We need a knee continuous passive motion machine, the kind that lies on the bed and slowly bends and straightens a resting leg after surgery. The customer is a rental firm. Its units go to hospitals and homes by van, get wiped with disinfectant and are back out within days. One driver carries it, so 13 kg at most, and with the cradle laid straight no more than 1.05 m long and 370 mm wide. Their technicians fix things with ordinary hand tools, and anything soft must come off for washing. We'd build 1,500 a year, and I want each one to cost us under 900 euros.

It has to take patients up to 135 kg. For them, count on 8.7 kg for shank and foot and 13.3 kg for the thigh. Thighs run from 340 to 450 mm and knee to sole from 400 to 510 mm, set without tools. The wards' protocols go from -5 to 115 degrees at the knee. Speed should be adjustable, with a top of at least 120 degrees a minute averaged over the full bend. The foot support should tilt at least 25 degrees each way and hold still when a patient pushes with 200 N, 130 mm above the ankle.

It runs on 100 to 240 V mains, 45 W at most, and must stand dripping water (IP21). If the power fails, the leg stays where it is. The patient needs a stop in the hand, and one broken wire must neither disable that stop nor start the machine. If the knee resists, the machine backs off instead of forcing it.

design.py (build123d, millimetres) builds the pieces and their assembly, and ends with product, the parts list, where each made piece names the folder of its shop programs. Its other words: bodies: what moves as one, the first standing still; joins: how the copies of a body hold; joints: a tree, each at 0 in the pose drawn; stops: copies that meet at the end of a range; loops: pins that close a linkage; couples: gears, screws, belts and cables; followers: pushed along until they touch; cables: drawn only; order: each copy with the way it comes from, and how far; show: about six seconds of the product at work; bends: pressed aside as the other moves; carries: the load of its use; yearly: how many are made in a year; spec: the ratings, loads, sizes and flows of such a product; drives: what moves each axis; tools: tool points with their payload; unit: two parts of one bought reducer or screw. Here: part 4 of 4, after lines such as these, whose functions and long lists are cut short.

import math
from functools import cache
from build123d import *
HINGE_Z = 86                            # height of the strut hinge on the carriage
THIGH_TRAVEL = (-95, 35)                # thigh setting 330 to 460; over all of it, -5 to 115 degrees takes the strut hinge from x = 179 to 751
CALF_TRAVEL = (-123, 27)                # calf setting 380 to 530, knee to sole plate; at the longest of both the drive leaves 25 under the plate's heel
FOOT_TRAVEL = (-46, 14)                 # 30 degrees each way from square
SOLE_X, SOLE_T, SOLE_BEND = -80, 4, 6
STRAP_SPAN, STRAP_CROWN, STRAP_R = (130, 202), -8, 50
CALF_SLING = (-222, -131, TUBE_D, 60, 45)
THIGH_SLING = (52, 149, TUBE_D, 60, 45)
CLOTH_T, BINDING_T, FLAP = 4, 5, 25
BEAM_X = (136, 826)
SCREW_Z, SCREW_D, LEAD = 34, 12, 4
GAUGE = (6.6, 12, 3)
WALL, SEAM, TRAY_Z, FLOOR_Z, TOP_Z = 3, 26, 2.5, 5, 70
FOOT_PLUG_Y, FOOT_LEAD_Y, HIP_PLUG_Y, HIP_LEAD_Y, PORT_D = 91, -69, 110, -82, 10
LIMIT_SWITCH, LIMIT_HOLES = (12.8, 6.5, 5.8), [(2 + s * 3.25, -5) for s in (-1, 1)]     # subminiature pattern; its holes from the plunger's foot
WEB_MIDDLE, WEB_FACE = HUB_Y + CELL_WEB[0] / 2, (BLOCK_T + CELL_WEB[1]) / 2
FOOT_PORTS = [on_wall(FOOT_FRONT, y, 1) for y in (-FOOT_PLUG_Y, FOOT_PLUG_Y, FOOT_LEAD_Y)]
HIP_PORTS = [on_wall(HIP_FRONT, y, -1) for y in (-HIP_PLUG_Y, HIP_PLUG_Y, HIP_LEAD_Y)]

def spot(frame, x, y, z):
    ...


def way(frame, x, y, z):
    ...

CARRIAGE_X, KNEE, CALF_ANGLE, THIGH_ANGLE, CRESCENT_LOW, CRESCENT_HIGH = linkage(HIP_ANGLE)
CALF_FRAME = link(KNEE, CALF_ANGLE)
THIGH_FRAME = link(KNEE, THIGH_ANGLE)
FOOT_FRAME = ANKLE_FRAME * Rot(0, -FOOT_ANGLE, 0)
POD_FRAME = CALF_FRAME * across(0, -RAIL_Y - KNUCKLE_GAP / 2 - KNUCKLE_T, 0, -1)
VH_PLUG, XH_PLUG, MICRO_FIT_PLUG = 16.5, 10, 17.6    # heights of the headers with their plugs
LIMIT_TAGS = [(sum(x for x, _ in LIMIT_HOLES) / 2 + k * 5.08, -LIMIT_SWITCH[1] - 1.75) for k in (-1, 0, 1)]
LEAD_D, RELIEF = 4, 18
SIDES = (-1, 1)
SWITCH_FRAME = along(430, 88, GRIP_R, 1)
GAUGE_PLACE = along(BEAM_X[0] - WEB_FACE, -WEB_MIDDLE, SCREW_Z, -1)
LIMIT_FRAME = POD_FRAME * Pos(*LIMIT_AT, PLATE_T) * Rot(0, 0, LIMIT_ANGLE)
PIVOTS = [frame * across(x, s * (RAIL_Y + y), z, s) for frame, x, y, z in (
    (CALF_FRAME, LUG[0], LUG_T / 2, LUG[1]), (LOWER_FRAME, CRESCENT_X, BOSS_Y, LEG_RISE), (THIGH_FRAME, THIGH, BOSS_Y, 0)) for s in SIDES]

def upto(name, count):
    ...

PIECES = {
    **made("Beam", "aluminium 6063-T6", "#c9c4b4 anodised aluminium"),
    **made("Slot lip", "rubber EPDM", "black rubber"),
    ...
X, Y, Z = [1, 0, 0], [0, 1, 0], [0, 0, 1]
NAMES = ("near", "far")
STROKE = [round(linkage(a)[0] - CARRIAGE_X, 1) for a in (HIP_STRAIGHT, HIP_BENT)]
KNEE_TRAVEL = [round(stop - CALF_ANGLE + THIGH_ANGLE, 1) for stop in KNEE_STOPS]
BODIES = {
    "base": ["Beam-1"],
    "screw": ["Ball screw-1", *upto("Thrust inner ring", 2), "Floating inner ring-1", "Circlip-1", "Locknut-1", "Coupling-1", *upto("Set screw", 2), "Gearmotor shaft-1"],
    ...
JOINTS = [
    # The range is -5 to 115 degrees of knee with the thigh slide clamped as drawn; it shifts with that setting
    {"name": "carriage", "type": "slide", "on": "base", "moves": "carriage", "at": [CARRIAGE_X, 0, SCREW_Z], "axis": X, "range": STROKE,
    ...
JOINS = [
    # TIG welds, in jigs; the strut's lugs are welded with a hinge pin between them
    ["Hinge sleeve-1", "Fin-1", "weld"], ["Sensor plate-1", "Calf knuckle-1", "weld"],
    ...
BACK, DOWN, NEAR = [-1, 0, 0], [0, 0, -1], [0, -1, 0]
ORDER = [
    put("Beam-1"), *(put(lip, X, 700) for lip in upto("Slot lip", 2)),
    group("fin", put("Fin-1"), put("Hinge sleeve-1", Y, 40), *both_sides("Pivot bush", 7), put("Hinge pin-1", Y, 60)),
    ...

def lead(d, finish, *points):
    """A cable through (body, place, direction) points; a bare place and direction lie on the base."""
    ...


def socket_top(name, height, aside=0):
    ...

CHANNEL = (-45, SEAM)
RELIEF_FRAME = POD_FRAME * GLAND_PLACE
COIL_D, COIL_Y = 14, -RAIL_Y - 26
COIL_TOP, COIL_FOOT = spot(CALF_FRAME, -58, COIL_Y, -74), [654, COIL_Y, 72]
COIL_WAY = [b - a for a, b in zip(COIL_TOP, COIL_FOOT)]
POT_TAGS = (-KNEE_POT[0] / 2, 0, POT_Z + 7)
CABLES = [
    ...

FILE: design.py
    lead(2.5, "grey plastic", (spot(GAUGE_PLACE, 0, 0, GAUGE[2]), BACK), ([112, -WEB_MIDDLE - 1, SCREW_Z + 1], [-1, -0.2, 0.2]), ([99, -45, 52], [0, -1, 0.3]), ([98, -105, 54], NEAR),
         (socket_top("gauge", XH_PLUG), DOWN)),
    lead(LEAD_D, "black rubber", (socket_top("hand", XH_PLUG), Z), ([203, -66, 46], X), (spot(FOOT_PORTS[2], 0, 0, -14), way(FOOT_PORTS[2], 0, 0, 1)),
         (spot(FOOT_PORTS[2], 0, 0, RELIEF + 2), way(FOOT_PORTS[2], 0, 0, 1)), ([322, -66, 8], [1, 0.2, -0.6]), ([345, -40, 2.5], [0.3, 1, 0]),
         ([365, 50, 2.5], [0.3, 1, 0]), ([400, 86, 10], [1, 0.1, 0.2]), (spot(SWITCH_FRAME, 0, 0, 0), X)),
    lead(LEAD_D, "black rubber", (socket_top("knee", XH_PLUG), Z), ([99, -92, 46], Y), ([102, -58, 38], [0.4, 1, -0.5]), ([BEAM_X[0] - 8, *CHANNEL], X), ([BEAM_X[1] + 4, *CHANNEL], X),
         ([847, -62, 47], NEAR), ([826, HIP_LEAD_Y, 36], BACK), (spot(HIP_PORTS[2], 0, 0, -20), way(HIP_PORTS[2], 0, 0, 1)),
         (spot(HIP_PORTS[2], 0, 0, RELIEF), way(HIP_PORTS[2], 0, 0, 1)), ([638, -96, SEAM], NEAR), ([643, -134, 36], [0.2, -1, 0.6]),
         (COIL_FOOT, [-v for v in COIL_WAY]), ("calf frame", COIL_TOP, [-v for v in COIL_WAY]),
         ("calf frame", spot(RELIEF_FRAME, 0, 0, RELIEF), way(RELIEF_FRAME, 0, 0, -1)), ("calf frame", spot(RELIEF_FRAME, 0, 0, -4), way(RELIEF_FRAME, 0, 0, -1)),
         ("calf frame", spot(POD_FRAME, -23, -5, 9), way(POD_FRAME, 1, 0.5, 0.5)), ("calf frame", spot(POD_FRAME, *POT_TAGS), way(POD_FRAME, 1, 0, 0))),
    lead(COIL_D, "black rubber", ("calf frame", COIL_TOP, COIL_WAY), (COIL_FOOT, COIL_WAY)),    # the coiled stretch of the knee lead
    # Two of its cores run on from the potentiometer to the limit switch.
    *(lead(1, "white plastic", ("calf frame", spot(POD_FRAME, POT_TAGS[0] - 2, 2, POT_TAGS[2] + k), way(POD_FRAME, 0, 1, 0)),
           *(("calf frame", spot(LIMIT_FRAME, *LIMIT_TAGS[1 + k], z), way(LIMIT_FRAME, 0, 0, -1)) for z in (9, LIMIT_SWITCH[2] / 2 + 1))) for k in SIDES),
]

PATIENT_SHANK, PATIENT_THIGH = 8.7, 13.3    # kg, of a patient of 135 kg


def belly(frame, sling):
    return spot(frame, (sling[0] + sling[1]) / 2, 0, CLOTH_T - sling[3])


product = {
    "name": "Knee continuous passive motion machine",
    "yearly": 1500,
    "pieces": PIECES,
    "bodies": BODIES,
    "joins": JOINS,
    "joints": JOINTS,
    "loops": [{"between": ["calf frame", "carriage"], "at": [CARRIAGE_X, 0, HINGE_Z], "axis": Y},
              *({"between": [f"{side} crescent", "thigh frame"], "at": spot(PIVOTS[4 + k], 0, 0, 3), "axis": Y} for k, side in enumerate(NAMES))],
    "couples": [{"follows": "screw", "drive": "carriage", "ratio": -360 / LEAD, "between": ["Ball screw-1", "Ball nut-1"], "unit": True}],
    "stops": [{"joint": joint, "at": end, "between": between} for joint, travel, between in (
        ("thigh length", THIGH_TRAVEL, ["Thigh stop-1", "Hip tube-1"]), ("calf length", CALF_TRAVEL, ["Calf stop-1", "Inner tube-1"]),
        ("knee", KNEE_TRAVEL, ["Knee stop-1", "Calf knuckle-1"]), ("foot tilt", FOOT_TRAVEL, ["Clamp bolt-1", "Ankle disc-1"])) for end in travel],
    "followers": [{"joint": "plunger", "between": ["Limit plunger-1", "Limit cam-1"], "toward": -1}],
    "bends": [[lip, "Fin-1"] for lip in upto("Slot lip", 2)],
    # 0.4 N m through a 4 mm lead at 85% gives 530 N, and the bridge's 1.3 A give 850 N; the heaviest leg takes 260 to 360 N from straight, and 50 N at 90 degrees.
    # 150 rpm gives 10 mm/s, or 145 degrees of knee a minute over the stroke.
    "drives": [{"joint": "carriage", "by": ["Gearmotor-1", "Gearmotor shaft-1"], "rated": 530, "peak": 850, "speed": 10}],
    "tools": [{"on": "Calf sling-1", "at": belly(CALF_FRAME, CALF_SLING), "payload_kg": PATIENT_SHANK},
              {"on": "Thigh sling-1", "at": belly(THIGH_FRAME, THIGH_SLING), "payload_kg": PATIENT_THIGH}],
    "carries": [{"on": ["Calf sling-1", "Ankle sling-1"], "newtons": 85}, {"on": ["Thigh sling-1", "Hip sling-1"], "newtons": 130}],
    "cables": CABLES,
    "order": ORDER,
    "show": [{"move": {"speed dial": 120, "flexion dial": 215, "extension dial": -225}, "seconds": 0.6},
             *({"move": {"carriage": to, "thigh length": 0}, "seconds": seconds} for to, seconds in ((STROKE[0], 1.2), (STROKE[1], 2.6), (0, 1.8)))],
    "spec": {"size": [950, 330, None], "grams": 12000, "volts": 230, "watts": 45, "ip": 21,
             "loads": [{"on": "Foot plate-1", "newtons": 200, "way": way(FOOT_FRAME, -1, 0, 0), "at": spot(FOOT_FRAME, SOLE_X + SOLE_T, 0, STRAP_SPAN[0])}]},
}
